**Hand-over after the visit: ceiling-hung delta picking robot**

The customer supplies builders of packing lines, who hang the robot in their own guarded cells to move packed food from a belt into cartons. They want a four-axis delta robot: three axes place the goods, and the fourth turns them about the upright. Volume is 200 a year.

**Work**
- 6 kg payload, gripper included.
- Working space 1,300 mm across, with the tool flange anywhere from 900 to 1,100 mm below the frame's pads.
- Anywhere in that space: lift the payload at 2 g, travel level at 4 m/s, repeat within 0.1 mm.
- Turn the tool 300° each way at 1,500°/s, with 14 N m continuously and 20 N m briefly.

**Fits**
- Tool flange to ISO 9409-1-50-4-M6.
- The frame has three pads, 120° apart, that lie on the robot's top. Each takes two M16 screws, 328 mm out from the centre and 62 and 121 mm to one side.
- Fixed parts stay inside a 1,200 mm circle and rise no more than 250 mm above the pads.
- Mass up to 125 kg; it goes up by hoist.
- The control cabinet stands apart and is already settled. All leads must unplug at the robot.

**Surroundings and people**
- Halls up to 40 °C, IP54.
- When power fails, the arms must not drop. Staff must be able to free a trapped person with the drives off, one arm at a time, and nobody may release an arm by leaning on the robot (ISO 10218-1).
- The line's own fitters must be able to renew worn arm joints in place, with hand tools.

**Our side**
We are a machine shop with mills, lathes and an assembly bench. At this volume large pieces can't have steel moulds or press tools of their own, and nothing should need fitting by hand.

# The design

**What the rim of the working space asks**

The hard place is the rim. Payload, platform and the moving share of rods and shaft come to about 10 kg. Lifting at 2 g makes that 10 × 29.4 = 294 N. When the tool stands straight out under one arm, that arm's rods carry about 1.1 times the load on a lever of 0.39 m: 126 N m at the shoulder. Holding still takes a third of that.

**Motors that stay still**

A delta leaves all the drives on the base; here the three shoulder drives alone weigh 33 kg. Three pairs of parallel rods keep the platform level.

The shoulders sit 210 mm from the centre and the platform's balls 63 mm. At the far rim, at the lowest level asked for, shoulder and ball are √(797² + 956²) = 1,245 mm apart. A 300 mm arm with a 950 mm rod would be 5 mm from dead straight. A 400 mm arm leaves 105 mm. The space then runs from 730 to 980 mm below the shoulders.

**Shoulder drives**

Each shoulder has a 1 kW servo with brake and absolute encoder, on a 30:1 planetary reducer whose output bearing carries the arm directly. It gives 90 N m rated and 270 peak.

Speed settles the ratio. The shortest lever from shoulder to rod is 0.22 m, with 0.79 of the rod's direction along the travel. At 1,000°/s that gives 17.5 × 0.22 / 0.79 = 4.9 m/s. A 50:1 reducer would give 2.9 and miss the target.

The motors lie in line with their shoulders, tangentially, so the covers' far corners stay 502 mm from the centre.

**A base shaped like a pinwheel**

A round plate that reaches the M16 holes would weigh about 74 kg at 22 mm thick. Three blades, 103 mm wide, do the same work at about 23 kg. The plate is laser-cut S355, milled flat on both sides.

The brackets are sand-cast iron. Each has one dowel in a round hole and one in a slot that points at the first, so the scatter of their distance doesn't matter and nothing is fitted by hand.

**Getting 130 W out of a closed cover**

IP54 means closed covers. At rated torque about 130 W arises under each one. An aluminium cover, with bridges and gap pads over and under the motor, leads out an estimated 3.3 W/K together with the way through the reducer: a rise of 39 K, or 79 °C in a hot hall. A plastic hood would manage about 2 W/K, a rise of 65 K. So the cover is cast in A356. Sand casting needs only a pattern and a core box, and the taper that it wants also wedges the pads tight as the cover slides on.

**Arms and rods**

The upper arms are milled from 6061, 48 mm wide. Triangular pockets 40 mm deep open to one side only, so they are cut in one clamping and an 8 mm web remains. A spigot centres the arm on its reducer. A diamond dowel clocks it, and seven M6 screws clamp it.

The rods are 18 × 14 carbon tubes with turned aluminium ends bonded in. They are bonded on a jig, which sets the 950 mm.

**Joints that come apart by hand**

Closed ball joints would have to be unscrewed or pressed apart. Open cups come off once their springs are unhooked. Each cup wraps half of a 16 mm stainless ball over a dry acetal liner, which can be pushed out from behind.

Two springs at each end of a pair draw the rods together. Each pulls 40 + 7.5 × 18 = 175 N. At the rim the rods lean 43.2° sideways, so 350 × cos 43.2° = 255 N still seats the cup. The spring pins lie on the line between the rod's ball centres, so the springs keep their length as the rods lean.

The grooved spring bushes number 4,800 a year and are small, so they get a mould.

**Turning the tool from the base**

A motor and reducer on the platform would put 3.5 kg there, and a cable that flexes at every pick. Instead a 750 W servo with a 7:1 reducer stands on the base and drives a telescopic shaft with two universal joints. It gives 16 N m, and 25 at its current limit.

The shaft must span 715 to √(650² + 965²) = 1,164 mm. Its buffers allow 693 to 1,168. At the upper rim the joints bend 42.3°, and the shaft between them carries 16 / cos 42.3° = 21.6 N m against the joints' 24.

A preloaded ball spline slides without play in a carbon tube with its plies at ±45°. Pins set both joints in phase while the glue cures. Below, the spindle runs in two preloaded angular-contact bearings.

If all three brakes are off, the platform can fall to the end of the shaft's stroke. I estimate 54 J; the solid polyurethane buffer takes 60. That is close for an estimate, so a drop test must confirm it.

**Leads, brakes and the can**

No cable runs on a moving link. Two heavy-duty connectors, one for power and one for signals, stand beside the spun aluminium can over the fourth motor. The leads cross a shallow tray under the plate and drop through a duct on each bracket. The duct's 40 × 24 slot passes the plugs, so the harness is made beforehand.

Three buttons on a service lid release the brakes. Each lies 3.5 mm deep in a well, out of reach of a leaning hand or elbow, and their contacts are chained so that only one brake lifts at a time. A drive that is off shorts its motor, so the arm sinks slowly.

The cabinet's 24 V fails with the mains, and the buttons alone would then free nobody. So a 24 V battery of 2 Ah must come with the robot, in an IP54 box of its own that the signal lead passes through beside the cabinet. The cabinet keeps it charged. It feeds only the buttons, so the brakes still close when the power fails. Battery and box aren't in the model yet.

Foam gaskets are squeezed from 2 to 1.4 mm. Where screws pass through the foam, steel rings take their force.

**Order of assembly and service**

The fourth drive goes on the plate first, then harness, can, connectors, tray and telescope. Each shoulder drive is built on the bench with its arm and bolted up whole. Covers, platform and rods follow. A 6 mm service pin through each level arm, and through the tool flange, zeroes the axes. The tray's hatch slides down the shaft to bare the leads.

**Check against the brief**

- Working space: met. The flange works from 874 to 1,124 mm below the pads. At the low rim the telescope is only 4.5 mm from its buffer.
- 6 kg at 2 g: met on torque. 126 N m, about 0.6 kg m² × 50 rad/s² = 30 for the inertia of arm and rotor, and 5 for the arm's weight make 161 against 270. The heat of a full duty cycle is to be tested.
- 4 m/s: met on shaft speed, 4.9 at the worst place. At 4 m/s the motor turns there at about 4,100 rpm, above its rated 3,000; its torque there is to be tested.
- 0.1 mm: missed by the sum. The reducer's 3 arcmin is 0.35 mm at the elbow, so the result rests on the load holding the teeth on one flank. At the rim it doesn't: one arm carries 1.1 times the load, and the other two are pushed the other way. The tool can move further there than the elbow, so the shoulders need reducers free of backlash, at a higher price. Whether one keeps 30:1, 270 N m and 1,000°/s and fits the bracket must still be checked; the result is then to be tested.
- Tool axis: met at the drive, with 360° each way, 1,800°/s, 16 N m and 25 briefly. At the upper rim the 20 N m asked for puts 20 / cos 42.3° = 27 on joints that bear 24 for good and 180 at rest; their maker must say how often they take it.
- Tool flange and frame holes: met, with four M6 on a 50 mm circle, and 17.5 mm holes 328 mm out, 62 and 121 mm to one side.
- Room: met, a circle of 1,004 mm and 216 mm above the pads.
- Mass: 100 to 110 kg estimated, under 125, which leaves 15 for stops and heavier reducers; to be weighed.
- Hoist: met. Three M12 holes take lifting eyes, each good for 240 kg at 45° (DIN 580).
- IP54 and 40 °C: to be tested. The 79 °C is an estimate for the planetary reducers; ones free of backlash may run hotter.
- Holding: not shown. Each brake must hold 126 / 3 = 42 N m plus the arm's weight, so over 42 / 30 = 1.4 N m at the motor. The motor's data name no brake torque; the order must.
- Unplugging: met, as two connectors take every lead.
- Release: met by design while the cabinet has power; in a full power cut, only once the battery is added. Only one brake lifts at a time and takes 0.8 A, so even half of the battery's 2 Ah holds it open for 1 / 0.8 = 1.25 hours.
- Joints renewed in place: met. The springs unhook and the liners push out.
- Tooling: met. No large piece needs a steel mould or press tool, and nothing is fitted by hand.

One danger and one trade-off remain. The shoulders have no hard stops, so the controller must keep all three together inside the working space, also when one is jogged. If it fails, an arm can hit someone or throw off its rods, so each bracket must get buffered stops, sized for an arm at full speed with its motor still pushing. Where they sit, how far their buffers give and what blow reducer, arm and bracket can bear must be worked out once the reducers are chosen. The model that follows has neither the stops, nor reducers free of backlash, nor the battery, and all three hold up its release. Stops only end each arm's swing: with all three inside their stops, the platform can still leave the working space and lose its rods, so the cell's guards must hold whatever flies off, and the robot may be jogged only from outside them. And at the upper rim the universal joints have about a tenth in hand at the rated torque only; the brief 20 N m there awaits their maker's word.

design.py (build123d, millimetres) builds the pieces and their assembly, and ends with product, the parts list, where each made piece names the folder of its shop programs. Its other words: bodies: what moves as one, the first standing still; joins: how the copies of a body hold; joints: a tree, each at 0 in the pose drawn; stops: copies that meet at the end of a range; loops: pins that close a linkage; couples: gears, screws, belts and cables; springs: their two ends; cables: drawn only; order: each copy with the way it comes from, and how far; show: about six seconds of the product at work; stands: false if it is held, hung or bolted down; mounted: what a wall, door or bench holds; yearly: how many are made in a year; spec: the ratings, loads, sizes and flows of such a product; drives: what moves each axis; tools: tool points with their payload. Part 1 of 3:

FILE: design.py
"""Overhead delta robot with four axes: 6 kg over a working space 1300 across.

Fixed pieces are drawn about the middle of the base, in the plane of the shoulder axes:
x runs outward to one shoulder, y along that shoulder's axis toward its motor.
"""
import functools
import math
from types import SimpleNamespace

from build123d import *


# ---------------------------------------------------------------- skeleton
THIRDS = (0, 120, 240)
SHOULDER_R, UPPER_ARM, FOREARM, PLATFORM_R, BALL_SPREAD = 210, 400, 950, 63, 100
POSE = (3, 22, -730)  # middle of the platform's balls
# Each shoulder has its whole range; the controller keeps the three together inside the working space, 1300 across from 730 to 980 down.
# It works the telescope's length out in every mode, also when one joint is jogged, and stops before a buffer is touched.
SHOULDER_UP, SHOULDER_DOWN, TOOL_TURN = 47, 99, 360
TOP_JOINT_Z, LOW_JOINT_Z = 50, 65  # universal joints, above the shoulders and above the platform's balls

# ---------------------------------------------------------------- threads, fits and seals
PITCH = {3: 0.5, 4: 0.7, 5: 0.8, 6: 1, 8: 1.25, 10: 1.5, 12: 1.75}
TAP_DRILL = {3: 2.5, 4: 3.3, 5: 4.2, 6: 5, 8: 6.8, 10: 8.5, 12: 10.2}
CLEAR = {3: 3.4, 4: 4.5, 5: 5.5, 6: 6.6, 8: 9, 10: 11, 16: 17.5}
KEY_AF, SUNK_KEY_AF = {3: 2.5, 4: 3, 5: 4, 6: 5, 8: 6, 10: 8}, {4: 2.5, 8: 5}
HEAD_D = {3: 5.5, 4: 7, 5: 8.5, 6: 10, 8: 13, 10: 16}
SLIP, BOND, PRESS, LEAD_IN = 0.04, 0.12, 0.03, 0.5  # play at a pilot and at a bonded seat, grip on a key, chamfer at a fit
EDGE_BREAK = 0.3  # on the rims of pockets and holes that a hand meets
GASKET, SEAL_GAP = 2, 1.4  # foam, free and squeezed
SPACER_D, SPACER_GRIP = {4: 8, 5: 10}, 0.4  # rings to DIN 988 that stick in the foam and take its screws' force
CORD, CORD_CHAMFER = 1.5, 2.1  # O-rings, and the chamfer that holds one in a corner
RUBBER_GRIP = 0.4  # on the diameter of a seal or buffer in its seat
# Zeroing: a 6 h6 service pin goes through each level arm into its bracket, and through the flange's dowel hole into the platform.
ZERO_D, ZERO_R, ZERO_BOSS_D, ZERO_DEPTH, TOOL_ZERO_DEPTH = 6, 68, 14, 10, 5

# ---------------------------------------------------------------- base plate
PLATE_Z, PLATE_T = 90, 22  # both sides are milled flat
PLATE_TOP = PLATE_Z + PLATE_T
BLADE_TIP, BLADE_Y = 355, (40, 143)
PLATE_CORNER, PLATE_NOOK = 8, 12
PLATE_EDGE = 0.5  # chamfer on outline, windows and open holes, for hands, leads and paint
MOUNT_HOLES, EYE_HOLE = [(328, 62), (328, 121)], (SHOULDER_R, 82)  # M16 to the frame; M12 for a lifting eye, clear of the frame's pads
BRACKET_BOLTS = [(SHOULDER_R + x, y) for x in (-68, 68) for y in (58, 106)]
# A bracket's inner dowel places it, in a round hole. The outer one only squares it, in a slot that points at the inner one.
BRACKET_DOWELS = INNER_DOWEL, OUTER_DOWEL = [(SHOULDER_R + x, 82) for x in (-68, 68)]
BOLT_SINK_D, BOLT_SINK, DOWEL_D, DOWEL_L = 18, 11, 8, 24
DOWEL_SLOT = (10, DOWEL_D + SLIP / 2)
KEY_HOLE_D = 12  # lets a key down to the covers' upper screws
SEAT_D, SEAT_DEPTH, SEAT_GROOVE_D, SEAT_GROOVE_W = 60.2, 9, 62.4, 2  # for the fourth reducer and its O-ring
CENTRE_TURN = 60  # the line on which the connectors stand
LEAD_HOLE_R = 49  # for the fourth motor's leads
GROMMET = SimpleNamespace(hole=20, grip=0.4, bore=17, length=5, flange=23, flange_t=1.2)  # wherever leads pass through plate or tray
EARTH_AT, LUG_T, LOCK_WASHER_T = (-12, -62), 1, 0.6

# ---------------------------------------------------------------- drive bracket
FACE_Y, STEP_Y, BACK_Y, STEP_X, STEP_R = 42, 27, 122, -22, 5
FOOT_Z, FOOT_HALF, FOOT_SAG, HEAD_HALF = -82, 73, 6, 87
DRAFT, CAST_R = 1, 3
BORE_D, SEAT_Y, SPOT_D, WELL_D, WELL_Y = 110, 57, 146.6, 147, 59
DUCT_BACK, DUCT_WALL, DUCT_END_X = (104, 75), 6, 124  # back of the cable duct at its ridge and at the bracket
DUCT_SLOT, DUCT_SLOT_W = [(82, 105), (98, 105)], 24  # through duct, pad and tray; passes the leads with their plugs on
LUG_X, LUG_W, LUG_H, LUG_END, LUG_PLAY = 48, 18, 13, 138, 0.2  # the cover's seats
COVER_SCREW_Y = 131

# ---------------------------------------------------------------- drive cover
COVER_Y, COLLAR_Y, COVER_END, COVER_WALL = BACK_Y + SEAL_GAP, 143, 426, 3.5
# Sections: middle, (half width, height) of the lower and the upper corners, sag, crown, corner radius.
COVER_ROOT = (SHOULDER_R, (FOOT_HALF, FOOT_Z), (86, 78), FOOT_SAG, 9, 5)
COVER_TIP = (199, (56, -66), (67, 54), 7, 12, 9)  # the flank behind the bulge has a degree of draft
COLLAR_TAPER, COVER_EDGE, COVER_BLEND = 0.4, 7, 3  # inside, the collar is milled straight
REBATE_Z, REBATE_OUT, REBATE_IN = (-67, -64), (272, 253), (146, 152)  # at the collar and at the tip
# The bulge over the motor's plugs: (x, z) of its lower edge, ridge and upper edge.
BULGE_ROOT = ((42, -46), (24, 5), (42, 56))
BULGE_TIP = ((48, -39), (31, 4), (48, 48))
BULGE_X, BULGE_FALL, BULGE_END, BULGE_R = 150, 7, 405, 5
BULGE_RAKE, BULGE_ROOF = 5, 10  # degrees by which its end leans, in plan and up and down

# ---------------------------------------------------------------- heat bridges
# One over and one under each arm servo carry its heat, 130 W at rated torque, into the aluminium cover and the bracket.
# With the way through the reducer that makes 3.3 W/K: in a hall at 40 C the motor stays under 80 C, and the cover stays shut.
BRIDGE = SimpleNamespace(w=40, end=254, foot=74, foot_t=10, nook=5.5, relief=2.5, relief_y=138, screw=(31, 74))
HEAT_PAD_L, MOTOR_PAD, COVER_PAD = 100, (2, 1.5), (5, 3.8)  # free and squeezed

# ---------------------------------------------------------------- upper arm
ARM_W, HUB_R, NOSE_R, ARM_EDGE = 48, 46, 11, 1
ARM_TOP, ARM_BELLY = (9, (403, 27)), (20.5, (384, 3))  # slope at the hub, and end
CHORD, RIB, POCKET_DEPTH = 4, 4, 40
POCKET_R = 4.2  # corners as a long cutter leaves them
TRUSS = [(68, 54), (112, -16), (161, 60), (194, 2), (259, 55), (304, 8), (368, 37)]
POST_X = 384
TIP_POCKET, TIP_POCKET_R, TIP_POCKET_DEPTH = [(386, 11), (402, 14), (400, 23.5), (386, 25.5)], 2.7, 14
TIP_SCREW_AT, TIP_SCREW, TIP_SCREW_L, TIP_SPOT_D = (390, 0, 28), 10, 12, 18  # on top of the elbow; takes the clip of a gripper's hose
HUB_BORE, HUB_SPIGOT_D, HUB_SPIGOT_H = 28, 40, 3
HUB_CIRCLE, HUB_SINK_D, HUB_SINK = 63, 11, 28
HUB_DOWEL_D, HUB_DOWEL_L = 6, 16
# The spigot centres the arm, and the dowel only clocks it: its head is a diamond, pressed in with both lands on the bolt circle.
# Diamond and spigot together let the reducer's hole lie 0.08 nearer to the axis or further from it.
DIAMOND = SimpleNamespace(d=HUB_DOWEL_D - SLIP / 2, length=7, land=1, angle=60, grip=0.02)  # grip: of the p6 shank in its H7 hole

# ---------------------------------------------------------------- ball joints and forearms
BALL_D, POLE_D, NECK_D, NECK_BLEND = 16, 5, 7, 3
STUD_REACH = (BALL_SPREAD - ARM_W) / 2
# A stud is turned from bar that is sold hardened and tempered (1.4021 QT800, 600 MPa at yield), and tightened with 20 N m, to 12 kN.
# Its collar stays shut up to 33 N m of bending, and presses 200 MPa at the 26 of the drives' peak.
STUD_AF, STUD_COLLAR_D, STUD_COLLAR, STUD_CONE = 14, 16, 3, 6
STUD_PILOT, PILOT_L, PILOT_DEPTH, PILOT_LEAD = 10, 7, 8, 0.4  # in a reamed hole; the thread begins behind it, out of the bending
STUD_THREAD, STUD_L, STUD_RELIEF = 8, 21, (6.2, 2)
CUP_R, SHANK_D, SHANK_L, THROAT_D, THROAT_L, CUP_RELIEF = 14.5, 22, 72, 20, 28, 19
LINER_D, LINER_H, LINER_R, LINER_LEAD, LINER_GRIP = 20, 10, 5, 0.3, 0.09
CUP_LIP = 1.5  # cup and liner run on straight past the ball's centre, so that the ball has no edge to climb
BALL_PLAY, LINER_RELIEF_D = 0.14, 7  # pressing in takes up two thirds of the play; the ball bears round the relief
PUSH_HOLE_D = 2.5  # to push a worn liner out
ROD_D, ROD_BORE, SPIGOT_L, SPIGOT_BORE = 18, 14, 30, 9  # bore and spigot
ROD_L = FOREARM - 2 * SHANK_L
PIN_DOWN, PIN_D, PIN_HOLE, PIN_L = 37, 5, 5.1, 51
BUSH_FROM, BUSH_D, BUSH_CORE, BUSH_NECK, BUSH_RIM, BUSH_GROOVE, BUSH_BORE = 11.1, 15, 8, 2.5, 3, 3, 5.2
BUSH_L, BUSH_MOUTH = BUSH_NECK + 2 * BUSH_RIM + BUSH_GROOVE, 5.42  # the bore is drafted
BUSH_BED, BUSH_EDGE = 1.3, 0.8  # the groove's root is rounded to bed the wire
GROOVE_X = BUSH_FROM + BUSH_NECK + BUSH_RIM + BUSH_GROOVE / 2
CLIP_X, CLIP_D, CLIP_T, CLIP_GROOVE = BUSH_FROM + BUSH_L + 0.15, 4, 0.7, 0.8
# Each spring pulls 175 N. Two seat a cup with 255 N at the rim of the working space, where the liner bears 40 MPa at the drives' peak.
SPRING_D, SPRING_WIRE, SPRING_COILS, SPRING_RATE, SPRING_TENSION = 12, 2.2, 29, 7.5, 40  # wire and coils
HOOK_L, HOOK_ANGLE, HOOK_LEG = (BUSH_CORE + BUSH_D) / 2 + 0.5, 180, 7.2  # from inside the hook to the first coil, which stays clear of the bush's rims
SPRING_FREE, SPRING_FITTED = (SPRING_COILS + 1) * SPRING_WIRE + 2 * HOOK_L, BALL_SPREAD + BUSH_CORE

# ---------------------------------------------------------------- platform and spindle
PLATFORM_T, PLATFORM_NOSE, PLATFORM_EDGE, WEB_R, WEB_BLEND = 16, 8, 4, 40, 9
BOSS_D, BOSS_Z, BOSS_CHAMFER = 76, -20, 6
# Two 7004 bearings stand back to back, so that their lines of contact meet the axis 26 apart.
BEARING = SimpleNamespace(bore=20, d=42, w=12, inner=28.7, outer=29)
BEARING_Z = -14
WRIST_SEAL = SimpleNamespace(shaft=25, d=33, w=4, seat=4.5, lip=0.4, mouth=28)  # one under the bearings and one in the cap
CAP_D, CAP_T, CAP_CIRCLE, CAP_GAP = 64, 7, 54, 0.8  # the cap bears on the outer rings, clear of the platform even on the narrowest matched pair to ISO 492
# Tool flange to ISO 9409-1-50-4-M6
FLANGE_D, FLANGE_Z, FLANGE_T, ISO_PILOT, ISO_STEP, ISO_CIRCLE, ISO_RECESS, ISO_DOWEL = 72, -32, 11, 63, 6, 50, (31.5, 6), 6
SEAL_RING_L, THREAD_CHAMFER = 6.5, 0.75
NUT_D, NUT_T, NUT_SLOTS = 32, 9.6, 6  # GUK M20x1

# ---------------------------------------------------------------- telescope
# At the rim of the working space the joints bend 42 degrees. There they bear 24 N m for good, and the shaft between them
# carries 1.35 times the tool's torque: 22 N m rated, 34 peak, and 65 if the motor gave its all.
YOKE = SimpleNamespace(d=37, reach=37, throat=20, bore=16, ear=16, gap=24, pin=10)  # after DIN 808, 37 x 74
# Each hub is slit and clamps its shank; the screw lies in a notch of the shank, so that the hub can't be drawn off.
CLAMP = SimpleNamespace(screw=6, length=20, off=1, seat=8.5, sink=11, slit=1.5, notch=7)  # off: from the bore to the screw's axis
KEY = SimpleNamespace(w=5, length=14, seat=3, hub=2.3)  # DIN 6885 A
SHANK_IN = YOKE.reach - YOKE.throat
TUBE_D, TUBE_BORE = 28, 25
FOOT_D, FOOT_COLLAR, FOOT_FLOOR = 31, 22, 4
VENT_D = 4  # the telescope breathes and drains through its foot
SLEEVE_D, SLEEVE_BORE, SLEEVE_FROM, SLEEVE_TO, SOCKET = 33, 25.2, 505, 637, 30  # above the lower joint
SLEEVE_FLANGE_T = 9
TUBE_FROM = YOKE.reach + FOOT_FLOOR
TUBE_L = SLEEVE_FROM + SOCKET - TUBE_FROM
# Both joints' ears lie in one plane, within 0.3 degrees. In that plane a pin in the foot and one in the sleeve each take
# a notch of the tube while the glue cures, and a dowel lets the spline nut on in one way only.
PHASE_PIN = SimpleNamespace(d=3, length=4, inset=2.5)  # inset: from the tube's end
NUT_DOWEL_L, NUT_DOWEL_DEPTH = 10, 6
# A preloaded ball spline carries the torque; shaft and tube together twist 0.07 degrees a N m at full reach
SPLINE = SimpleNamespace(d=20, length=600, tail=16, groove=1.4, ball=3.5)
SPLINE_NUT = SimpleNamespace(d=30, body=43, flange=49, flange_t=7, circle=38, sink=8, sunk=4.4)
SLIDE_L, SLIDE_PLAY = 6, 0.2  # the bush steadies the spline's end in the tube, and meets the buffer's ring
STOP_D, STOP_T, STOP_SCREW, STOP_SCREW_L = 22, 6, 8, 25
# The end buffer lies in the sleeve, under the nut. With 6 kg and all three brakes off, a fall from the top of the working space
# brings it 54 J: it gives 19 of the 21 that it has room to bulge for, at 4.8 kN, which reducer, joints, bonds and screw all bear.
BUFFER_D, BUFFER_BORE, BUFFER_L = 29.8, 24.2, 54
BUFFER_RING = SimpleNamespace(d=29.6, bore=20.6, t=3)
TOP_BUFFER_D, TOP_BUFFER_L = 36, 12  # is touched 22 above the working space, and gives 8 more
CHAMBER = SPLINE_NUT.body + BUFFER_L + BUFFER_RING.t
SPLINE_END = YOKE.reach + SPLINE.length
SHORTEST = YOKE.reach + TOP_BUFFER_L + SLEEVE_TO + SPLINE_NUT.flange_t
LONGEST = SPLINE_END - SLIDE_L + SLEEVE_TO - CHAMBER

# ---------------------------------------------------------------- drives, in catalogue sizes
ARM_RATIO, TOOL_RATIO = 30, 7
ARM_SERVO = SimpleNamespace(square=100, corner=134, flange=10, pilot=95, circle=115, screw=8, hole=9, shaft=19, out=45, rear=95, length=108,
                            brake=37, encoder=35, stator=88, magnets=50, front=(20, 47, 14), back=(15, 35, 11))
TOOL_SERVO = SimpleNamespace(square=80, corner=106, flange=8, pilot=70, circle=90, screw=5, hole=6, shaft=19, out=35, rear=76, length=89,
                             brake=0, encoder=28, stator=70, magnets=40, front=(20, 47, 14), back=(15, 35, 11))
ARM_GEAR = SimpleNamespace(out=90, nose=7, seat=SEAT_Y - ARM_W / 2, flange=145, flange_t=8, circle=135, body=104, ring=84, adapter=112, length=152,
                           bearing=(70, 100, 13), bearing_z=15, seal=(102, 6))
TOOL_GEAR = SimpleNamespace(body=60, pilot=40, pilot_h=3, circle=52, out=33, collar=20, adapter=47, length=88, ring=48)
PLUG = SimpleNamespace(d=20, length=45, socket=16, nose=22, overlap=10)  # straight, on an arm servo's angled socket
INPUT_HUB, KEY_W, KEY_UP, GRUB_FROM, LIP_GRIP = 40, 6, 2.5, 16, 0.8
TOOL_GEAR_Z = PLATE_TOP - SEAT_DEPTH

# ---------------------------------------------------------------- can, tray, service lid, connectors
CAN_FOOT_R, CAN_TOP_R, CAN_H, CAN_T, CAN_EDGE, CAN_BEND = 61, 57, 215, 1.5, 11, 3.5
CAN_RIM_R, CAN_CIRCLE = 74.5, 138
CAN_Z = PLATE_TOP + SEAL_GAP
TRAY_X, TRAY_Y, TRAY_Z, TRAY_WALL, TRAY_FLOOR, TRAY_CORNER = 119, 138, 60, 5, 5, 15
TRAY_POSTS, POST_D, POST_SINK_D, POST_SINK, TRAY_NOOK = [(108, 127), (108, -61)], 16, 10, 6, 6.5
TRAY_H = PLATE_Z - SEAL_GAP - TRAY_Z
PAD_T, PAD_W = 6, 34  # seals duct to tray
# The hatch slides down the telescope and bares leads, earth screw and upper joint
HATCH_D, HATCH_T, HATCH_OPENING, HATCH_CIRCLE = 200, 4, 164, 184
COLLAR_D, COLLAR_BORE, COLLAR_SPIGOT, HATCH_BORE = 74, 64, 68, 68.4
HATCH_Z, COLLAR_H = TRAY_Z - SEAL_GAP - HATCH_T, TRAY_H + SEAL_GAP
LID_TURN, LID_AT, LID_SIZE, LID_T, WINDOW = 120, (98, 28), (44, 130), 12, (32, 104)
LID_SCREWS = [(x, y) for x in (-13, 13) for y in (-59, 59)]
# The board stands on the tray's floor, plugs upward, and is reached through the window under the lid.
BOARD, BOARD_T, STANDOFF_L, STANDOFF_D, STANDOFF_THREAD = (29, 100), 1.6, 8, 4.2, 4.5
STANDOFFS = [(x, y) for x in (-10, 10) for y in (-45, 45)]
BUTTONS, BUTTON_D, BUTTON_NUT = [(0, y) for y in (-35, -16, 3)], 12, (14, 2.5)  # brake release
# Each button lies in a drained well of its own, 3.5 under the lid's face: only a fingertip reaches it (ISO 10218-1).
GUARD_D, GUARD_FLOOR, DRAIN_W = 17, 3, 4
BUTTON_BODY, BUTTON_TAG, TAG_PITCH = 10, 4, 3.5  # under the bezel; the tags are normally open, common and normally closed
# The board's plugs, JST XH and PH
XH, PH = SimpleNamespace(pitch=2.5, high=9.8), SimpleNamespace(pitch=2, high=8)
SUPPLY_PLUG, BRAKE_PLUGS, BUTTON_PLUG = (9, 27), [(9, y) for y in (-32, -14, 4)], (-10, -23)
CELL_PLUGS, CELL_SOCKET = [(-10, y) for y in (4, 14, 24, 34)], (-1, 44)
CELL_Y, CELL_D, CELL_L = 27, 14.5, 25  # ER14250
LID_Z = PLATE_TOP + SEAL_GAP
# Heavy-duty connector, size 10B: four M4 on 83 x 32.
HAN = SimpleNamespace(r=97, body=(43, 73), flange=93, flange_t=4, high=29, holes=(32, 83), insert=(34, 62), hood=73, knee=28, top=(40, 52), gland=44)
HAN_WINDOW = (HAN.insert[0] + 2, HAN.insert[1] + 2)  # the wired insert passes the painted plate with 1 all round

DOWN = (Align.CENTER, Align.CENTER, Align.MAX)
UP = (Align.CENTER, Align.CENTER, Align.MIN)
CUT = Mode.SUBTRACT


# ================================================================ features
def tan(degrees):
    return math.tan(math.radians(degrees))


def polar(radius, degrees):
    return radius * math.cos(math.radians(degrees)), radius * math.sin(math.radians(degrees))


def spin(point, degrees):
    (c, s), (x, y) = polar(1, degrees), point
    return x * c - y * s, x * s + y * c


def thrice(points):
    return [spin(p, a) for a in THIRDS for p in points]


def circle_of(diameter, count, start=0):
    return [polar(diameter / 2, start + 360 * k / count) for k in range(count)]


def across(y):
    """The plane of x and z at y."""
    return Plane.XZ.offset(-y)


def facing(at, way):
    return Plane(origin=at, z_dir=way).location


def drum(d, z0, z1, mode=Mode.ADD):
    with Locations((0, 0, z0)):
        Cylinder(d / 2, z1 - z0, align=UP, mode=mode)


def drilled(d, depth):
    """A hole that ends in the drill's point."""
    drum(d, -depth, 0, CUT)
    with Locations((0, 0, -depth)):
        Cone(0, d / 2, d / 2 / tan(70), align=DOWN, mode=CUT)


def drill_depth(size, depth):
    return depth + 3 * PITCH[size]


def tapped(size, depth):
    drilled(TAP_DRILL[size], drill_depth(size, depth))
    drum(size, -depth, 0, CUT)


def lead_in(d, size=LEAD_IN):
    Cone(d / 2, d / 2 + size, size, align=DOWN, mode=CUT)


def half_section(points):
    """A turned piece's outline from (diameter, z) corners."""
    with BuildSketch(Plane.XZ) as sketch:
        with BuildLine():
            Polyline([(d / 2, z) for d, z in points], close=True)
        make_face()
    return sketch.sketch


def outline(points):
    with BuildSketch() as sketch:
        with BuildLine():
            Polyline(points, close=True)
        make_face()
    return sketch.sketch


def rounded(size, radius):
    with BuildSketch() as sketch:
        RectangleRounded(*size, radius)
    return sketch.sketch


def duct_slot(width=DUCT_SLOT_W):
    with BuildSketch() as sketch:
        SlotCenterPoint(Vector(DUCT_SLOT[0]) / 2 + Vector(DUCT_SLOT[1]) / 2, DUCT_SLOT[1], width)
    return sketch.sketch


def slab(size, z0, z1, radius=4, mode=Mode.ADD):
    extrude(Plane.XY.offset(z0) * rounded(size, radius), z1 - z0, mode=mode)


def prism(sides, af, z0, z1, mode=Mode.ADD):
    with BuildSketch(Plane.XY.offset(z0)) as sketch:
        RegularPolygon(af / 2, sides, major_radius=False, rotation=22.5 if sides == 8 else 0)
    extrude(sketch.sketch, z1 - z0, mode=mode)


def nearest(vertices, points):
    return [min(vertices, key=lambda v: math.dist((v.X, v.Y), p)) for p in points]


# ================================================================ base plate
CONNECTORS = [Rot(0, 0, CENTRE_TURN + a) * Pos(HAN.r, 0) for a in (180, 0)]  # power, signals
HAN_SCREWS = [(x * HAN.holes[0] / 2, y * HAN.holes[1] / 2) for x in (-1, 1) for y in (-1, 1)]
LID_PLACE = Rot(0, 0, LID_TURN) * Pos(*LID_AT)
NOOK = ((BLADE_Y[1] + BLADE_Y[0] / 2) / polar(1, 30)[0], BLADE_Y[0])  # where one blade meets the next
LEAD_HOLE = polar(LEAD_HOLE_R, CENTRE_TURN - 90)
CAN_SCREWS = circle_of(CAN_CIRCLE, 4, CENTRE_TURN + 45)
TOOL_GEAR_SCREWS = circle_of(TOOL_GEAR.circle, 4, CENTRE_TURN + 45)
KEY_HOLES = thrice([(SHOULDER_R + s * (LUG_X + 2), COVER_SCREW_Y) for s in (-1, 1)])


def on_plan(place, points):
    return [tuple((place * Pos(*p)).position)[:2] for p in points]


TOP_TAPS = [*CAN_SCREWS, *on_plan(LID_PLACE, LID_SCREWS), *(p for c in CONNECTORS for p in on_plan(c, HAN_SCREWS))]
TOP_TAP_DEPTH, UNDER_TAP_DEPTH = 9, 13
UNDER_TAPS = [*thrice(TRAY_POSTS), EARTH_AT]


def plate_outline():
    tips = [(BLADE_TIP, y) for y in BLADE_Y]
    with BuildSketch() as sketch:
        add(outline(thrice([NOOK, *tips])))
        fillet(nearest(sketch.vertices(), thrice(tips)), PLATE_CORNER)
        fillet(nearest(sketch.vertices(), thrice([NOOK])), PLATE_NOOK)
    return sketch.sketch


def plate_windows():
    with BuildSketch() as sketch:
        with Locations(CONNECTORS):
            RectangleRounded(*HAN_WINDOW, 3)
        with Locations(LID_PLACE):
            RectangleRounded(*WINDOW, 3)
    return sketch.sketch


def dowel_slots():
    with BuildSketch() as sketch:
        with Locations([Rot(0, 0, a) * Pos(*OUTER_DOWEL) for a in THIRDS]):
            SlotOverall(*DOWEL_SLOT)
    return sketch.sketch


def make_base_plate():
    top, under = Plane.XY.offset(PLATE_TOP), Plane.XY.offset(PLATE_Z)
    with BuildPart() as plate:
        extrude(under * (plate_outline() - plate_windows() - dowel_slots()), PLATE_T, dir=(0, 0, 1))
        with Locations(top):
            with Locations(thrice(MOUNT_HOLES)):
                drum(CLEAR[16], -PLATE_T, 0, CUT)
            with Locations(thrice([EYE_HOLE])):
                drum(12, -PLATE_T, 0, CUT)
            with Locations(thrice([INNER_DOWEL])):
                drum(DOWEL_D, -PLATE_T, 0, CUT)
            with Locations(KEY_HOLES):
                drum(KEY_HOLE_D, -PLATE_T, 0, CUT)
        chamfer(plate.faces().filter_by(Axis.Z).edges(), PLATE_EDGE)
        with Locations(top):
            with Locations(thrice(BRACKET_BOLTS)):
                CounterBoreHole(CLEAR[10] / 2, BOLT_SINK_D / 2, BOLT_SINK, PLATE_T)
                lead_in(BOLT_SINK_D, PLATE_EDGE)
            with Locations(LEAD_HOLE):
                drum(GROMMET.hole, -PLATE_T, 0, CUT)
            CounterBoreHole(TOOL_GEAR.pilot / 2, SEAT_D / 2, SEAT_DEPTH, PLATE_T)
            lead_in(SEAT_D)
            with Locations((0, 0, -SEAT_DEPTH)):
                drum(SEAT_GROOVE_D, 0, SEAT_GROOVE_W, CUT)
                lead_in(TOOL_GEAR.pilot)
            with Locations(TOOL_GEAR_SCREWS):
                drum(CLEAR[5], -PLATE_T, 0, CUT)
            with Locations(TOP_TAPS):
                tapped(4, TOP_TAP_DEPTH)
        with Locations([facing((*p, PLATE_Z), (0, 0, -1)) for p in UNDER_TAPS]):
            tapped(5, UNDER_TAP_DEPTH)
    return plate.part


# ================================================================ drive cover
def barrel(middle, low, high, sag, crown, radius, inset=0):
    """Straight flanks between an arched floor and roof."""
    a, b, c, d = (middle - low[0], low[1]), (middle + low[0], low[1]), (middle + high[0], high[1]), (middle - high[0], high[1])
    with BuildSketch() as sketch:
        with BuildLine():
            ThreePointArc(a, (middle, low[1] - sag), b)
            Line(b, c)
            ThreePointArc(c, (middle, high[1] + crown), d) if crown else Line(c, d)
            Line(d, a)
        make_face()
        if inset:
            offset(amount=-inset, kind=Kind.INTERSECTION)
        fillet(sketch.vertices() if crown else sketch.vertices().sort_by(Axis.Y)[:2], max(radius - inset, 1.5))
    return sketch.sketch


def bulge(edges, inset=0):
    low, ridge, high = edges
    with BuildSketch() as sketch:
        add(outline([(BULGE_X, low[1] - BULGE_FALL), (BULGE_X, high[1]), high, ridge, low]))
        if inset:
            offset(amount=-inset, kind=Kind.INTERSECTION)
        fillet(sketch.vertices().sort_by(Axis.X)[:3], BULGE_R if inset >= DUCT_WALL else max(BULGE_R - inset, 1.5))
    return sketch.sketch


def rebate(x, z, side, grow):
    with BuildSketch() as sketch:
        corner = (x - side * grow, z + grow)
        add(outline([corner, (x + side * 40, corner[1]), (x + side * 40, z - 40), (corner[0], z - 40)]))
        fillet(nearest(sketch.vertices(), [corner]), COVER_BLEND + grow)
    return sketch.sketch


@functools.cache
def cover_body(wall=0):
    """The cover as a solid; with a wall, the room inside it."""
    ridge_x, ridge_z = BULGE_TIP[1]
    with BuildPart() as hood:
        loft([across(COVER_Y) * bulge(BULGE_ROOT, wall), across(BULGE_END + 15) * bulge(BULGE_TIP, wall)], ruled=True)
        for side in (-1, 1):
            lean = Vector(-tan(BULGE_RAKE), 1, side * tan(BULGE_ROOF))
            split(bisect_by=Plane((ridge_x, BULGE_END, ridge_z), z_dir=lean).offset(-wall), keep=Keep.BOTTOM)
    with BuildPart() as body:
        loft([across(COVER_Y) * barrel(*COVER_ROOT, wall and wall + COLLAR_TAPER), across(COLLAR_Y) * barrel(*COVER_ROOT, wall + COLLAR_TAPER),
              across(COVER_END - wall) * barrel(*COVER_TIP, wall)], ruled=True)
        fillet(body.faces().sort_by(Axis.Y)[-1].edges(), COVER_EDGE - wall)
        for xs, side in ((REBATE_OUT, 1), (REBATE_IN, -1)):
            ends = zip((COLLAR_Y + 1 - wall, COVER_END + 1), xs, REBATE_Z)
            loft([across(y) * rebate(x, z, side, wall) for y, x, z in ends], ruled=True, mode=CUT)
            fillet([e for e in body.edges(Select.NEW) if e.length > (COVER_END - COLLAR_Y) / 2], COVER_BLEND - 1 if wall else COVER_BLEND + 1)
        add(hood.part)
        if wall:
            fillet([e for e in body.edges(Select.NEW) if e.length > (COVER_END - COLLAR_Y) / 2], COVER_BLEND)
    return body.part


def cover_screws():
    """Each screw's place on the collar, square to the roof or the floor."""
    _, low, high, sag, crown, _ = COVER_ROOT
    places = []
    for (half, z), rise in ((high, crown), (low, -sag)):
        radius = (half**2 + rise**2) / (2 * rise)
        for side in (-1, 1):
            way = Vector(side * LUG_X / abs(radius), 0, math.copysign(math.sqrt(1 - (LUG_X / radius) ** 2), rise))
            places.append(facing(Vector(SHOULDER_R, COVER_SCREW_Y, z + rise - radius) + way * (abs(radius) - COLLAR_TAPER), way))
    return places


SUNK_D = 9  # ISO 10642 M4


def make_drive_cover():
    with BuildPart() as cover:
        add(cover_body())
        add(cover_body(COVER_WALL), mode=CUT)
        with Locations(cover_screws()):
            drum(CLEAR[4], -2 * COVER_WALL, 1, CUT)
            with Locations((0, 0, 1)):
                lead_in(CLEAR[4], (SUNK_D - CLEAR[4]) / 2 + 1)
    return cover.part


def cover_rim(inset=0):
    return barrel(*COVER_ROOT, inset) + bulge(BULGE_ROOT, inset)


def cover_gasket_outline():
    return cover_rim() - cover_rim(COVER_WALL + LUG_PLAY)


def make_cover_gasket():
    with BuildPart() as gasket:
        extrude(cover_gasket_outline(), GASKET)
    return gasket.part


# ================================================================ drive bracket
def bracket_section(inset=0, stock=0):
    """The bracket seen along its axis; stock is what the casting has more on top."""
    lean = (HEAD_HALF - FOOT_HALF) / (PLATE_Z - FOOT_Z)
    return barrel(SHOULDER_R, (FOOT_HALF, FOOT_Z), (HEAD_HALF + lean * stock, PLATE_Z + stock), FOOT_SAG, 0, COVER_ROOT[5], inset)


def lug_outlines(grow=0):
    seat = barrel(*COVER_ROOT, COVER_WALL + LUG_PLAY + COLLAR_TAPER - grow)
    with BuildSketch() as sketch:
        for place in cover_screws():
            with Locations((place.position.X, place.position.Z)):
                Rectangle(LUG_W + 2 * grow, 2 * (LUG_H + COVER_WALL + grow))
        add(seat, mode=Mode.INTERSECT)
        fillet(sketch.vertices(), 2)
    return sketch.sketch


def duct(inset, end):
    """The cable duct, or with an inset the room in it."""
    reach = end - DUCT_BACK[1] + 5
    back = Vector(DUCT_BACK[0] - DUCT_BACK[1], SHOULDER_R - 80 - BULGE_ROOT[1][0], 0)
    with BuildPart() as part:
        loft([across(end) * bulge(BULGE_ROOT, inset), across(end - reach) * bulge(BULGE_ROOT, inset + reach * tan(2 * DRAFT if inset else DRAFT))], ruled=True)
        split(bisect_by=Plane((BULGE_ROOT[1][0], DUCT_BACK[0], 0), z_dir=back).offset(inset))
        if inset:
            split(bisect_by=Plane((DUCT_END_X, 0, 0), z_dir=(-1, tan(2 * DRAFT), 0)))
            wall = part.faces().sort_by(Axis.X)[-1]
            floor = min(part.faces(), key=lambda f: f.normal_at().dot(back))
            fillet([e for e in {*wall.edges(), *floor.edges()} if e.center().Y < end - 1], CAST_R)
    return part.part


def bracket_body(stock=0):
    """The bracket's outside; stock lies on the faces that are milled."""
    back = BACK_Y + stock
    with BuildPart() as step:
        loft([across(FACE_Y + 1) * bracket_section(tan(DRAFT) * (back - FACE_Y) + 0.5, 10),
              across(STEP_Y) * bracket_section(tan(DRAFT) * (back - STEP_Y) + 0.5, 10)], ruled=True)
        split(bisect_by=Plane((SHOULDER_R + STEP_X, STEP_Y, 0), z_dir=(-1, tan(5), 0)))
        fillet(step.faces().sort_by(Axis.Y)[0].edges().sort_by(Axis.X)[-1], STEP_R)
    with BuildPart() as casting:
        loft([across(back) * bracket_section(0, 10), across(FACE_Y) * bracket_section(tan(DRAFT) * (back - FACE_Y), 10)], ruled=True)
        add(step.part)
        split(bisect_by=Plane((0, STEP_Y, PLATE_Z + stock), z_dir=(0, tan(DRAFT) if stock else 0, -1)))
        add(duct(0, back))
        fillet([e for e in casting.edges(Select.NEW) if e.center().Y < back - 1], CAST_R)
        extrude(across(back) * lug_outlines(stock), LUG_END - BACK_Y, dir=(0, 1, 0), taper=2 * DRAFT if stock else 0)
    return casting.part


ON_SHOULDER = Plane((SHOULDER_R, 0, 0), x_dir=(1, 0, 0), z_dir=(0, 1, 0)).location
GEAR_SCREWS = circle_of(ARM_GEAR.circle, 8, 22.5)
BOLT_DEPTH, DOWEL_DEPTH, LUG_TAP_DEPTH, GEAR_TAP_DEPTH, BRIDGE_TAP_DEPTH = 23, 12, 8, 9.5, 12
ROOF, FLOOR = 1, -1


def bridge_screws(*sides):
    """On the bracket's back."""
    return [facing((SHOULDER_R + s * BRIDGE.screw[0], BACK_Y, side * BRIDGE.screw[1]), (0, 1, 0)) for side in sides for s in (-1, 1)]


DUCT_TOP, BRACKET_ZERO = BULGE_ROOT[2][1], (SHOULDER_R + ZERO_R, FACE_Y, 0)


def make_drive_bracket():
    with BuildPart() as bracket:
        add(bracket_body())
        add(duct(DUCT_WALL, BACK_Y), mode=CUT)
        with Locations(ON_SHOULDER):
            with Locations((0, 0, WELL_Y)):
                Cone(WELL_D / 2, WELL_D / 2 + tan(DRAFT) * (BACK_Y - WELL_Y), BACK_Y - WELL_Y, align=UP, mode=CUT)
            drum(SPOT_D, SEAT_Y, WELL_Y, CUT)
            drum(BORE_D, STEP_Y, SEAT_Y, CUT)
            with Locations((0, 0, SEAT_Y)):
                lead_in(BORE_D, CORD_CHAMFER)
                with Locations(GEAR_SCREWS):
                    tapped(5, GEAR_TAP_DEPTH)
        with Locations((0, 0, PLATE_Z)):
            with Locations(BRACKET_BOLTS):
                tapped(10, BOLT_DEPTH)
            with Locations(BRACKET_DOWELS):
                drilled(DOWEL_D, DOWEL_DEPTH)
        extrude(Plane.XY.offset(DUCT_TOP) * duct_slot(), -2 * DUCT_WALL, mode=CUT)
        with Locations(facing(BRACKET_ZERO, (0, -1, 0))):
            drilled(ZERO_D, ZERO_DEPTH)
        with Locations([p * Pos(0, 0, -COVER_WALL) for p in cover_screws()]):
            tapped(4, LUG_TAP_DEPTH)
        with Locations(bridge_screws(ROOF, FLOOR)):
            tapped(5, BRIDGE_TAP_DEPTH)
    return bracket.part


# ================================================================ heat bridges
BRIDGE_Z, HEAT_PAD_Y = ARM_SERVO.square / 2 + MOTOR_PAD[1], BRIDGE.end - 2 - HEAT_PAD_L / 2


def bridge_back(side):
    """The face that follows the cover's roof or floor, at the middle of its pad; the cover wedges the pad as it goes on."""
    root, tip = (high[1] + crown if side == ROOF else sag - low[1] for _, low, high, sag, crown, _ in (COVER_ROOT, COVER_TIP))
    fall = (root - COLLAR_TAPER - tip) / (COVER_END - COVER_WALL - COLLAR_Y)
    z = root - COLLAR_TAPER - COVER_WALL - COVER_PAD[1] - fall * (HEAT_PAD_Y - COLLAR_Y)
    return Plane((0, HEAT_PAD_Y, z), x_dir=(1, 0, 0), z_dir=(0, fall, 1))


def bridge_outline():
    with BuildSketch() as sketch:
        with Locations((0, BACK_Y)):
            Rectangle(BRIDGE.w, BRIDGE.end - BACK_Y, align=(Align.CENTER, Align.MIN))
            Rectangle(BRIDGE.foot, BRIDGE.foot_t, align=(Align.CENTER, Align.MIN))
        fillet(nearest(sketch.vertices(), [(s * BRIDGE.w / 2, BACK_Y + BRIDGE.foot_t) for s in (-1, 1)]), BRIDGE.nook)
    return sketch.sketch


def heat_bridge(side):
    """About the shoulder's axis, as it lies over the motor. Its foot is screwed to the bracket on thermal paste."""
    with BuildPart() as bridge:
        extrude(Plane.XY.offset(BRIDGE_Z) * bridge_outline(), PLATE_Z - BRIDGE_Z)
        split(bisect_by=bridge_back(side), keep=Keep.BOTTOM)
        with Locations((0, BACK_Y, BRIDGE_Z)):
            Box(BRIDGE.foot, BRIDGE.relief_y - BACK_Y, BRIDGE.relief, align=(Align.CENTER, Align.MIN, Align.MIN), mode=CUT)
        with Locations([Pos(-SHOULDER_R, 0) * p for p in bridge_screws(ROOF)]):
            drum(CLEAR[5], 0, BRIDGE.foot_t, CUT)
    return bridge.part


def make_roof_bridge():
    return heat_bridge(ROOF)


def make_floor_bridge():
    return heat_bridge(FLOOR)


def make_heat_pad(thickness):
    with BuildPart() as pad:
        Box(BRIDGE.w, HEAT_PAD_L, thickness, align=UP)
    return pad.part


# ================================================================ upper arm
def arm_edges():
    """The arched back and belly, each tangent to the hub."""
    (up, top_end), (down, belly_end) = ARM_TOP, ARM_BELLY
    return (TangentArc(polar(HUB_R, 90 + up), top_end, tangent=polar(1, up), mode=Mode.PRIVATE),
            TangentArc(polar(HUB_R, down - 90), belly_end, tangent=polar(1, down), mode=Mode.PRIVATE))


def arm_outline():
    back, belly = arm_edges()
    nose = [Vector(UPPER_ARM, 0) + Vector(polar(NOSE_R, a)) for a in (15, -90, -143)]
    with BuildSketch() as sketch:
        with BuildLine():
            add([back, belly])
            ThreePointArc(back @ 0, (-HUB_R, 0), belly @ 0)
            Line(back @ 1, nose[0])
            ThreePointArc(*nose)
            Line(nose[2], belly @ 1)
        make_face()
        fillet(nearest(sketch.vertices(), [ARM_BELLY[1]]), 9)
        fillet(nearest(sketch.vertices(), [ARM_TOP[1]]), 4)
    return sketch.sketch


def arm_pockets():
    """Triangles between the ribs of the truss."""
    back, belly = (e.edge() for e in arm_edges())
    with BuildSketch() as sketch:
        with Locations(back.arc_center):
            Circle(back.radius - CHORD)
        with Locations(belly.arc_center):
            Circle(belly.radius + CHORD, mode=CUT)
        Rectangle(POST_X - RIB / 2, 4 * HUB_R, align=(Align.MIN, Align.CENTER), mode=Mode.INTERSECT)
        Circle(HUB_R - CHORD, mode=CUT)
        SlotCenterPoint((0, 0), (ZERO_R, 0), ZERO_BOSS_D, mode=CUT)
        for a, b in zip(TRUSS, TRUSS[1:]):
            with Locations(((a[0] + b[0]) / 2, (a[1] + b[1]) / 2)):
                Rectangle(math.dist(a, b) + 10, RIB, rotation=math.degrees(math.atan2(b[1] - a[1], b[0] - a[0])), mode=CUT)
    return [Face(f.outer_wire().offset_2d(-POCKET_R, Kind.INTERSECTION).offset_2d(POCKET_R)) for f in sketch.faces().sort_by(Axis.X) if f.area > 200]


def tip_pocket():
    with BuildSketch() as sketch:
        add(outline(TIP_POCKET))
        fillet(sketch.vertices(), TIP_POCKET_R)
    return sketch.sketch


HUB_DOWEL, *HUB_SCREWS = circle_of(HUB_CIRCLE, 8)
HUB_DOWEL_DEPTH, STUD_TAP_DEPTH, TIP_TAP_DEPTH = 10, 23.5, 14.5
ELBOW_SEATS = [facing((UPPER_ARM, s * ARM_W / 2, 0), (0, s, 0)) for s in (-1, 1)]


def stud_hole():
    """Two of these meet in the middle of an arm's tip or a platform's nose."""
    drum(TAP_DRILL[STUD_THREAD], -ARM_W, 0, CUT)
    drum(STUD_THREAD, -STUD_TAP_DEPTH, 0, CUT)
    drilled(STUD_PILOT, PILOT_DEPTH)
    lead_in(STUD_PILOT, PILOT_LEAD)


def make_upper_arm():
    half = ARM_W / 2
    with BuildPart() as arm:
        extrude(Plane.XZ * arm_outline(), half, both=True)
        chamfer(arm.faces().filter_by(Axis.Y).edges(), ARM_EDGE)
        for pocket in arm_pockets():
            extrude(across(-half) * pocket, POCKET_DEPTH, dir=(0, 1, 0), mode=CUT)
        for side in (-1, 1):
            extrude(across(side * half) * tip_pocket(), TIP_POCKET_DEPTH, dir=(0, -side, 0), mode=CUT)
        flats = arm.faces().filter_by(Axis.Y).sort_by(Axis.Y)
        chamfer([edge for flank in (flats[0], flats[-1]) for rim in flank.inner_wires() for edge in rim.edges()], EDGE_BREAK)
        with Locations(TIP_SCREW_AT):
            drum(TIP_SPOT_D, 0, TIP_SPOT_D, CUT)
            tapped(TIP_SCREW, TIP_TAP_DEPTH)
        with Locations(facing((0, half, 0), (0, 1, 0))):
            drum(HUB_SPIGOT_D - SLIP, 0, HUB_SPIGOT_H)
        chamfer(arm.faces().sort_by(Axis.Y)[-1].edges(), LEAD_IN)
        with Locations(across(-half)):
            drum(HUB_BORE, -2 * ARM_W, 0, CUT)
            lead_in(HUB_BORE)
            with Locations(HUB_SCREWS):
                CounterBoreHole(CLEAR[6] / 2, HUB_SINK_D / 2, HUB_SINK, ARM_W)
                lead_in(HUB_SINK_D, EDGE_BREAK)
            with Locations((ZERO_R, 0)):
                drum(ZERO_D, -ARM_W, 0, CUT)
        with Locations(facing((0, half + HUB_SPIGOT_H, 0), (0, 1, 0))):
            lead_in(HUB_BORE)
        with Locations([facing((ZERO_R, side * half, 0), (0, side, 0)) for side in (-1, 1)]):
            lead_in(ZERO_D, EDGE_BREAK)
        with Locations(ELBOW_SEATS):
            stud_hole()
        with Locations(facing((HUB_DOWEL[0], half, HUB_DOWEL[1]), (0, 1, 0))):
            drilled(HUB_DOWEL_D, HUB_DOWEL_DEPTH)
            lead_in(HUB_DOWEL_D, EDGE_BREAK)
    return arm.part


# ================================================================ ball joints and forearms
def stud_section():
    """The ball's centre is the origin, and the thread points down."""
    r, neck, end = BALL_D / 2, NECK_D / 2, -STUD_REACH - STUD_L
    collar, under = STUD_COLLAR - STUD_REACH, (neck, -math.sqrt(r**2 - neck**2))
    pole, pilot, step = (POLE_D / 2, math.sqrt(r**2 - (POLE_D / 2) ** 2)), (STUD_PILOT - SLIP) / 2, -STUD_REACH - PILOT_L
    with BuildSketch() as sketch:
        with BuildLine():
            ThreePointArc(pole, (r, 0), under)
            Polyline(under, (neck, collar + STUD_CONE), (STUD_AF / 2 - 0.5, collar), (STUD_COLLAR_D / 2, collar), (STUD_COLLAR_D / 2, -STUD_REACH),
                     (pilot, -STUD_REACH), (pilot, step + LEAD_IN), (pilot - LEAD_IN, step), (STUD_THREAD / 2, step),
                     (STUD_THREAD / 2, end + 1), (STUD_THREAD / 2 - 1, end), (0, end), (0, pole[1]), pole)
        make_face()
        with Locations((sum(STUD_RELIEF) / 2, step - STUD_RELIEF[1] / 2)):
            Circle(STUD_RELIEF[1] / 2, mode=CUT)
        fillet(nearest(sketch.vertices(), [under, (neck, collar + STUD_CONE)]), NECK_BLEND)
    return sketch.sketch


def make_ball_stud():
    with BuildPart() as stud:
        revolve(Plane.XZ * stud_section(), Axis.Z)
        with Locations([(s * (STUD_AF + 4) / 2, 0, -STUD_REACH) for s in (-1, 1)]):
            Box(4, BALL_D, STUD_COLLAR, align=UP, mode=CUT)
    return stud.part


def rod_end_section():
    """The ball's centre is the origin, and the spigot points down."""
    throat = (THROAT_D / 2, -math.sqrt(CUP_R**2 - (THROAT_D / 2) ** 2))
    spigot, end = (ROD_BORE - BOND) / 2, -SHANK_L - SPIGOT_L
    with BuildSketch() as sketch:
        with BuildLine():
            ThreePointArc((0, CUP_R), (CUP_R, 0), throat)
            Polyline(throat, (SHANK_D / 2, -THROAT_L), (SHANK_D / 2, 1 - SHANK_L), (SHANK_D / 2 - 1, -SHANK_L), (spigot, -SHANK_L),
                     (spigot, end + 1), (spigot - 1, end), (0, end), (0, CUP_R))
        make_face()
        fillet(nearest(sketch.vertices(), [throat]), NECK_BLEND)
    return sketch.sketch


SPIGOT_DRILL_DEPTH = 55


def liner_blank(d, corner):
    with BuildPart() as blank:
        drum(d, -LINER_H, CUP_LIP)
        fillet(blank.edges().sort_by(Axis.Z)[0], corner)
    return blank.part


CUP = facing((0, 0, 0), (0, 1, 0))  # the cup opens toward the other rod


def make_rod_end():
    with BuildPart() as end:
        revolve(Plane.XZ * rod_end_section(), Axis.Z)
        with Locations(CUP):
            drum(2 * CUP_RELIEF, CUP_LIP, CUP_R, CUT)
            add(liner_blank(LINER_D, LINER_R), mode=CUT)
            with Locations((0, 0, CUP_LIP)):
                lead_in(LINER_D, LINER_LEAD)
            drum(PUSH_HOLE_D, -CUP_R, 0, CUT)
        with Locations(facing((0, 0, -PIN_DOWN), (1, 0, 0))):
            drum(PIN_HOLE, -SHANK_D, SHANK_D, CUT)
        with Locations(facing((0, 0, -SHANK_L - SPIGOT_L), (0, 0, -1))):
            drilled(SPIGOT_BORE, SPIGOT_DRILL_DEPTH)
    return end.part


def make_cup_liner():
    """Knurled outside."""
    with BuildPart() as liner:
        add(liner_blank(LINER_D + LINER_GRIP, LINER_R + 0.5))
        Sphere((BALL_D + BALL_PLAY) / 2, rotation=(90, 0, 0), mode=CUT)
        drum(BALL_D + BALL_PLAY, 0, CUP_LIP, CUT)
        drum(LINER_RELIEF_D, -(BALL_D + BALL_PLAY) / 2, 0, CUT)
    return liner.part


def spring_pin_corners():
    """From the middle to one end."""
    d = PIN_D
    return [(d, 0), (d, CLIP_X), (CLIP_D, CLIP_X), (CLIP_D, CLIP_X + CLIP_GROOVE), (d, CLIP_X + CLIP_GROOVE), (d, PIN_L / 2 - LEAD_IN), (d - 2 * LEAD_IN, PIN_L / 2)]


def make_spring_pin():
    with BuildPart() as pin:
        revolve(half_section([(0, 0), *spring_pin_corners(), (0, PIN_L / 2)]), Axis.Z)
        mirror(about=Plane.XY)
    return pin.part

def make_spring_bush():
    """A spool for the spring's loop; its rims are drafted toward their edges."""
    lean = tan(2 * DRAFT) * (BUSH_D - BUSH_CORE) / 2
    rims = [(BUSH_NECK, BUSH_NECK + BUSH_RIM), (BUSH_L - BUSH_RIM, BUSH_L)]
    spool = [p for z0, z1 in rims for p in ((BUSH_CORE, z0), (BUSH_D, z0 + lean), (BUSH_D, z1 - lean), (BUSH_CORE, z1))]
    with BuildPart() as bush:
        revolve(half_section([(BUSH_MOUTH, 0), (BUSH_CORE, 0), *spool, (BUSH_BORE, BUSH_L)]), Axis.Z)
        rings = [e for e in bush.edges().filter_by(GeomType.CIRCLE) if e.radius > BUSH_CORE / 2 - 0.1 and 0.1 < e.arc_center.Z < BUSH_L - 0.01]
        roots = [e for e in rings if e.radius < BUSH_CORE / 2 + 0.1 and e.arc_center.Z > BUSH_NECK + 0.1]
        fillet([e for e in rings if e not in roots], BUSH_EDGE)
        fillet(roots, BUSH_BED)
    return bush.part


def make_tube(d, bore, length):
    with BuildPart() as tube:
        drum(d, 0, length)
        drum(bore, 0, length, CUT)
    return tube.part


def make_spring():
    """As stretched, with a hook round a bush at each end; the hooks open toward -y."""
    loop, coil = (BUSH_CORE + SPRING_WIRE + SLIP) / 2, HOOK_L - BUSH_CORE / 2
    with BuildPart() as spring:
        drum(SPRING_D, coil, BALL_SPREAD - coil)
        drum(SPRING_D - 2 * SPRING_WIRE, coil + SPRING_WIRE, BALL_SPREAD - coil - SPRING_WIRE, CUT)
        with BuildPart(mode=Mode.PRIVATE) as hook:
            with BuildLine(Plane.YZ) as wire:
                bend = CenterArc((0, 0), loop, 45 - HOOK_ANGLE, HOOK_ANGLE)
                Line(bend @ 1, bend @ 1 + (bend % 1) * HOOK_LEG)
            with BuildSketch(Plane(bend @ 0, z_dir=bend % 0)):
                Circle(SPRING_WIRE / 2)
            sweep(path=wire.line)
        with Locations(Location(), Pos(0, 0, BALL_SPREAD) * Rot(0, 180, 0)):
            add(hook.part)
    return spring.part


# ================================================================ platform and spindle
CAP_SCREWS, CAP_TAP_DEPTH = circle_of(CAP_CIRCLE, 3), 10
TOOL_ZERO, SEAL_Z = (0, ISO_CIRCLE / 2, BOSS_Z), BEARING_Z - WRIST_SEAL.seat
STUD_SEATS = [Rot(0, 0, a) * facing((PLATFORM_R, s * ARM_W / 2, 0), (0, s, 0)) for a in THIRDS for s in (-1, 1)]


def platform_outline():
    with BuildSketch() as sketch:
        Circle(WEB_R)
        with PolarLocations(0, 3):
            Rectangle(PLATFORM_R + PLATFORM_NOSE, ARM_W, align=(Align.MIN, Align.CENTER))
        fillet([v for v in sketch.vertices() if math.hypot(v.X, v.Y) < WEB_R + 1], WEB_BLEND)
    return sketch.sketch


def make_platform():
    half = PLATFORM_T / 2
    with BuildPart() as platform:
        extrude(platform_outline(), half, both=True)
        noses = [e for e in platform.edges().filter_by(GeomType.LINE) if abs(e.length - ARM_W) < 0.1]
        fillet(noses, PLATFORM_EDGE)
        drum(BOSS_D, BOSS_Z, 0)
        chamfer(platform.edges().sort_by(Axis.Z)[0], BOSS_CHAMFER)
        drum(WRIST_SEAL.mouth, BOSS_Z, half, CUT)
        drum(WRIST_SEAL.d, SEAL_Z, half, CUT)
        drum(BEARING.d, BEARING_Z, half, CUT)
        with Locations((0, 0, BEARING_Z)):
            lead_in(WRIST_SEAL.d)
        with Locations(facing(TOOL_ZERO, (0, 0, -1))):
            drum(ZERO_D, -TOOL_ZERO_DEPTH, 0, CUT)
        with Locations((0, 0, half)):
            lead_in(BEARING.d)
            with Locations(CAP_SCREWS):
                tapped(4, CAP_TAP_DEPTH)
        with Locations(STUD_SEATS):
            stud_hole()
    return platform.part


BEARING_TOP = BEARING_Z + 2 * BEARING.w
CAP_Z = PLATFORM_T / 2 + CAP_GAP
CAP_RECESS, CAP_RECESS_D = BEARING_TOP - CAP_Z, BEARING.d + 0.1


def make_bearing_cap():
    with BuildPart() as cap:
        drum(CAP_D, 0, CAP_T)
        chamfer(cap.edges().sort_by(Axis.Z)[-1], LEAD_IN)
        drum(WRIST_SEAL.mouth, 0, CAP_T, CUT)
        drum(WRIST_SEAL.d, 0, CAP_RECESS + WRIST_SEAL.seat, CUT)
        drum(CAP_RECESS_D, 0, CAP_RECESS, CUT)
        with Locations(facing((0, 0, CAP_RECESS), (0, 0, -1))):
            lead_in(WRIST_SEAL.d)
        with Locations(CAP_SCREWS):
            drum(CLEAR[4], 0, CAP_T, CUT)
    return cap.part


def make_seal_ring():
    """Passes the nut's force to the inner rings; the upper seal runs on it."""
    with BuildPart() as ring:
        drum(WRIST_SEAL.shaft, 0, SEAL_RING_L)
        chamfer(ring.edges().filter_by(GeomType.CIRCLE), LEAD_IN)
        drum(BEARING.bore + SLIP, 0, SEAL_RING_L, CUT)
    return ring.part


def shank_corners(root):
    """The shank that goes into a universal joint's hub."""
    d = YOKE.bore - SLIP
    return [(d, root), (d, root + SHANK_IN - LEAD_IN), (d - 2 * LEAD_IN, root + SHANK_IN)]


# From a shank's root: the floor of its key seat, and its notch.
KEY_PLANE = Plane((KEY.seat - YOKE.bore / 2, 0, SHANK_IN / 2), x_dir=(0, 0, 1), z_dir=(-1, 0, 0))
NOTCH_AT = (0, -YOKE.bore / 2 - CLAMP.off, SHANK_IN / 2)


def key_outline(grip=0):
    """A key; with a grip, its P9 seat."""
    with BuildSketch() as sketch:
        SlotOverall(KEY.length, KEY.w - grip)
    return sketch.sketch


def seat_and_notch(root):
    """For the key and the clamp screw, on a shank that stands on root."""
    extrude(Plane(root * KEY_PLANE.location) * key_outline(PRESS), KEY.w, mode=CUT)
    with Locations(root * facing(NOTCH_AT, (1, 0, 0))):
        drum(CLAMP.notch, -YOKE.bore / 2, YOKE.bore / 2, CUT)


SPINDLE_ROOT = LOW_JOINT_Z - YOKE.reach
SPINDLE_THREAD_END, NUT_Z = SPINDLE_ROOT - THREAD_CHAMFER, BEARING_TOP + SEAL_RING_L
ISO_SCREWS, ISO_PIN = circle_of(ISO_CIRCLE, 4, 45), (ISO_CIRCLE / 2, 0)


def spindle_corners():
    """From the flange's rim to the top."""
    top, land, seat = FLANGE_Z + FLANGE_T, WRIST_SEAL.shaft, BEARING.bore
    return [(FLANGE_D, top - LEAD_IN), (FLANGE_D - 2 * LEAD_IN, top), (land, top), (land, BEARING_Z - LEAD_IN), (land - 2 * LEAD_IN, BEARING_Z), (seat, BEARING_Z),
            (seat, SPINDLE_THREAD_END), (seat - 2 * THREAD_CHAMFER, SPINDLE_ROOT), *shank_corners(SPINDLE_ROOT)]


def flange_corners():
    """From the tool face to the flange's rim."""
    step = FLANGE_Z + ISO_STEP
    return [(ISO_PILOT - 2 * LEAD_IN, FLANGE_Z), (ISO_PILOT, FLANGE_Z + LEAD_IN), (ISO_PILOT, step), (FLANGE_D - 2 * LEAD_IN, step), (FLANGE_D, step + LEAD_IN)]


def cross_hole(d, z):
    with Locations(facing((0, 0, z), (1, 0, 0))):
        drum(d, -YOKE.d, YOKE.d, CUT)


def make_spindle():
    with BuildPart() as spindle:
        revolve(half_section([(0, FLANGE_Z), *flange_corners(), *spindle_corners(), (0, SPINDLE_ROOT + SHANK_IN)]), Axis.Z)
        drum(ISO_RECESS[0], FLANGE_Z, FLANGE_Z + ISO_RECESS[1], CUT)
        with Locations(ISO_SCREWS):
            drum(6, FLANGE_Z, FLANGE_Z + FLANGE_T, CUT)
        with Locations(ISO_PIN):
            drum(ISO_DOWEL, FLANGE_Z, FLANGE_Z + FLANGE_T, CUT)
        seat_and_notch(Pos(0, 0, SPINDLE_ROOT))
    return spindle.part


# ================================================================ telescope
STOP_SINK_D = 18  # ISO 10642 M8
FOOT_PIN = facing((-FOOT_D / 2, 0, -FOOT_FLOOR - PHASE_PIN.inset), (-1, 0, 0))
SLEEVE_PIN = facing((-SLEEVE_D / 2, 0, SOCKET - PHASE_PIN.inset), (-1, 0, 0))


def make_shaft_stop():
    with BuildPart() as stop:
        drum(STOP_D, -STOP_T, 0)
        chamfer(stop.edges().filter_by(GeomType.CIRCLE), LEAD_IN)
        drum(CLEAR[STOP_SCREW], -STOP_T, 0, CUT)
        with Locations(facing((0, 0, -STOP_T), (0, 0, -1))):
            lead_in(CLEAR[STOP_SCREW], (STOP_SINK_D - CLEAR[STOP_SCREW]) / 2)
    return stop.part


def make_shaft_foot():
    """A ferrule round the tube, whose bore stays free for the slide bush."""
    with BuildPart() as foot:
        revolve(half_section([(0, SHANK_IN), *shank_corners(0)[::-1], (FOOT_D - 2, 0), (FOOT_D, -1), (FOOT_D, -FOOT_COLLAR), (0, -FOOT_COLLAR)]), Axis.Z)
        drum(TUBE_D + BOND, -FOOT_COLLAR, -FOOT_FLOOR, CUT)
        with Locations(facing((0, 0, -FOOT_COLLAR), (0, 0, -1))):
            lead_in(TUBE_D + BOND)
        drum(VENT_D, -FOOT_FLOOR, SHANK_IN, CUT)
        seat_and_notch(Location())
        with Locations(FOOT_PIN):
            drum(PHASE_PIN.d, -PHASE_PIN.length, 0, CUT)
    return foot.part


def make_round_tube():
    """Bought cut to length, with both notches milled in one holding."""
    with BuildPart() as tube:
        add(make_tube(TUBE_D, TUBE_BORE, TUBE_L))
        with BuildSketch(Plane.YZ):
            with Locations((0, 0), (0, TUBE_L)):
                SlotCenterToCenter(2 * PHASE_PIN.inset + 1, PHASE_PIN.d + SLIP, rotation=90)
        extrude(amount=-TUBE_D, mode=CUT)
    return tube.part


SLEEVE_L = SLEEVE_TO - SLEEVE_FROM
SPLINE_SCREWS, NUT_DOWEL = circle_of(SPLINE_NUT.circle, 4, 45), (-SPLINE_NUT.circle / 2, 0)
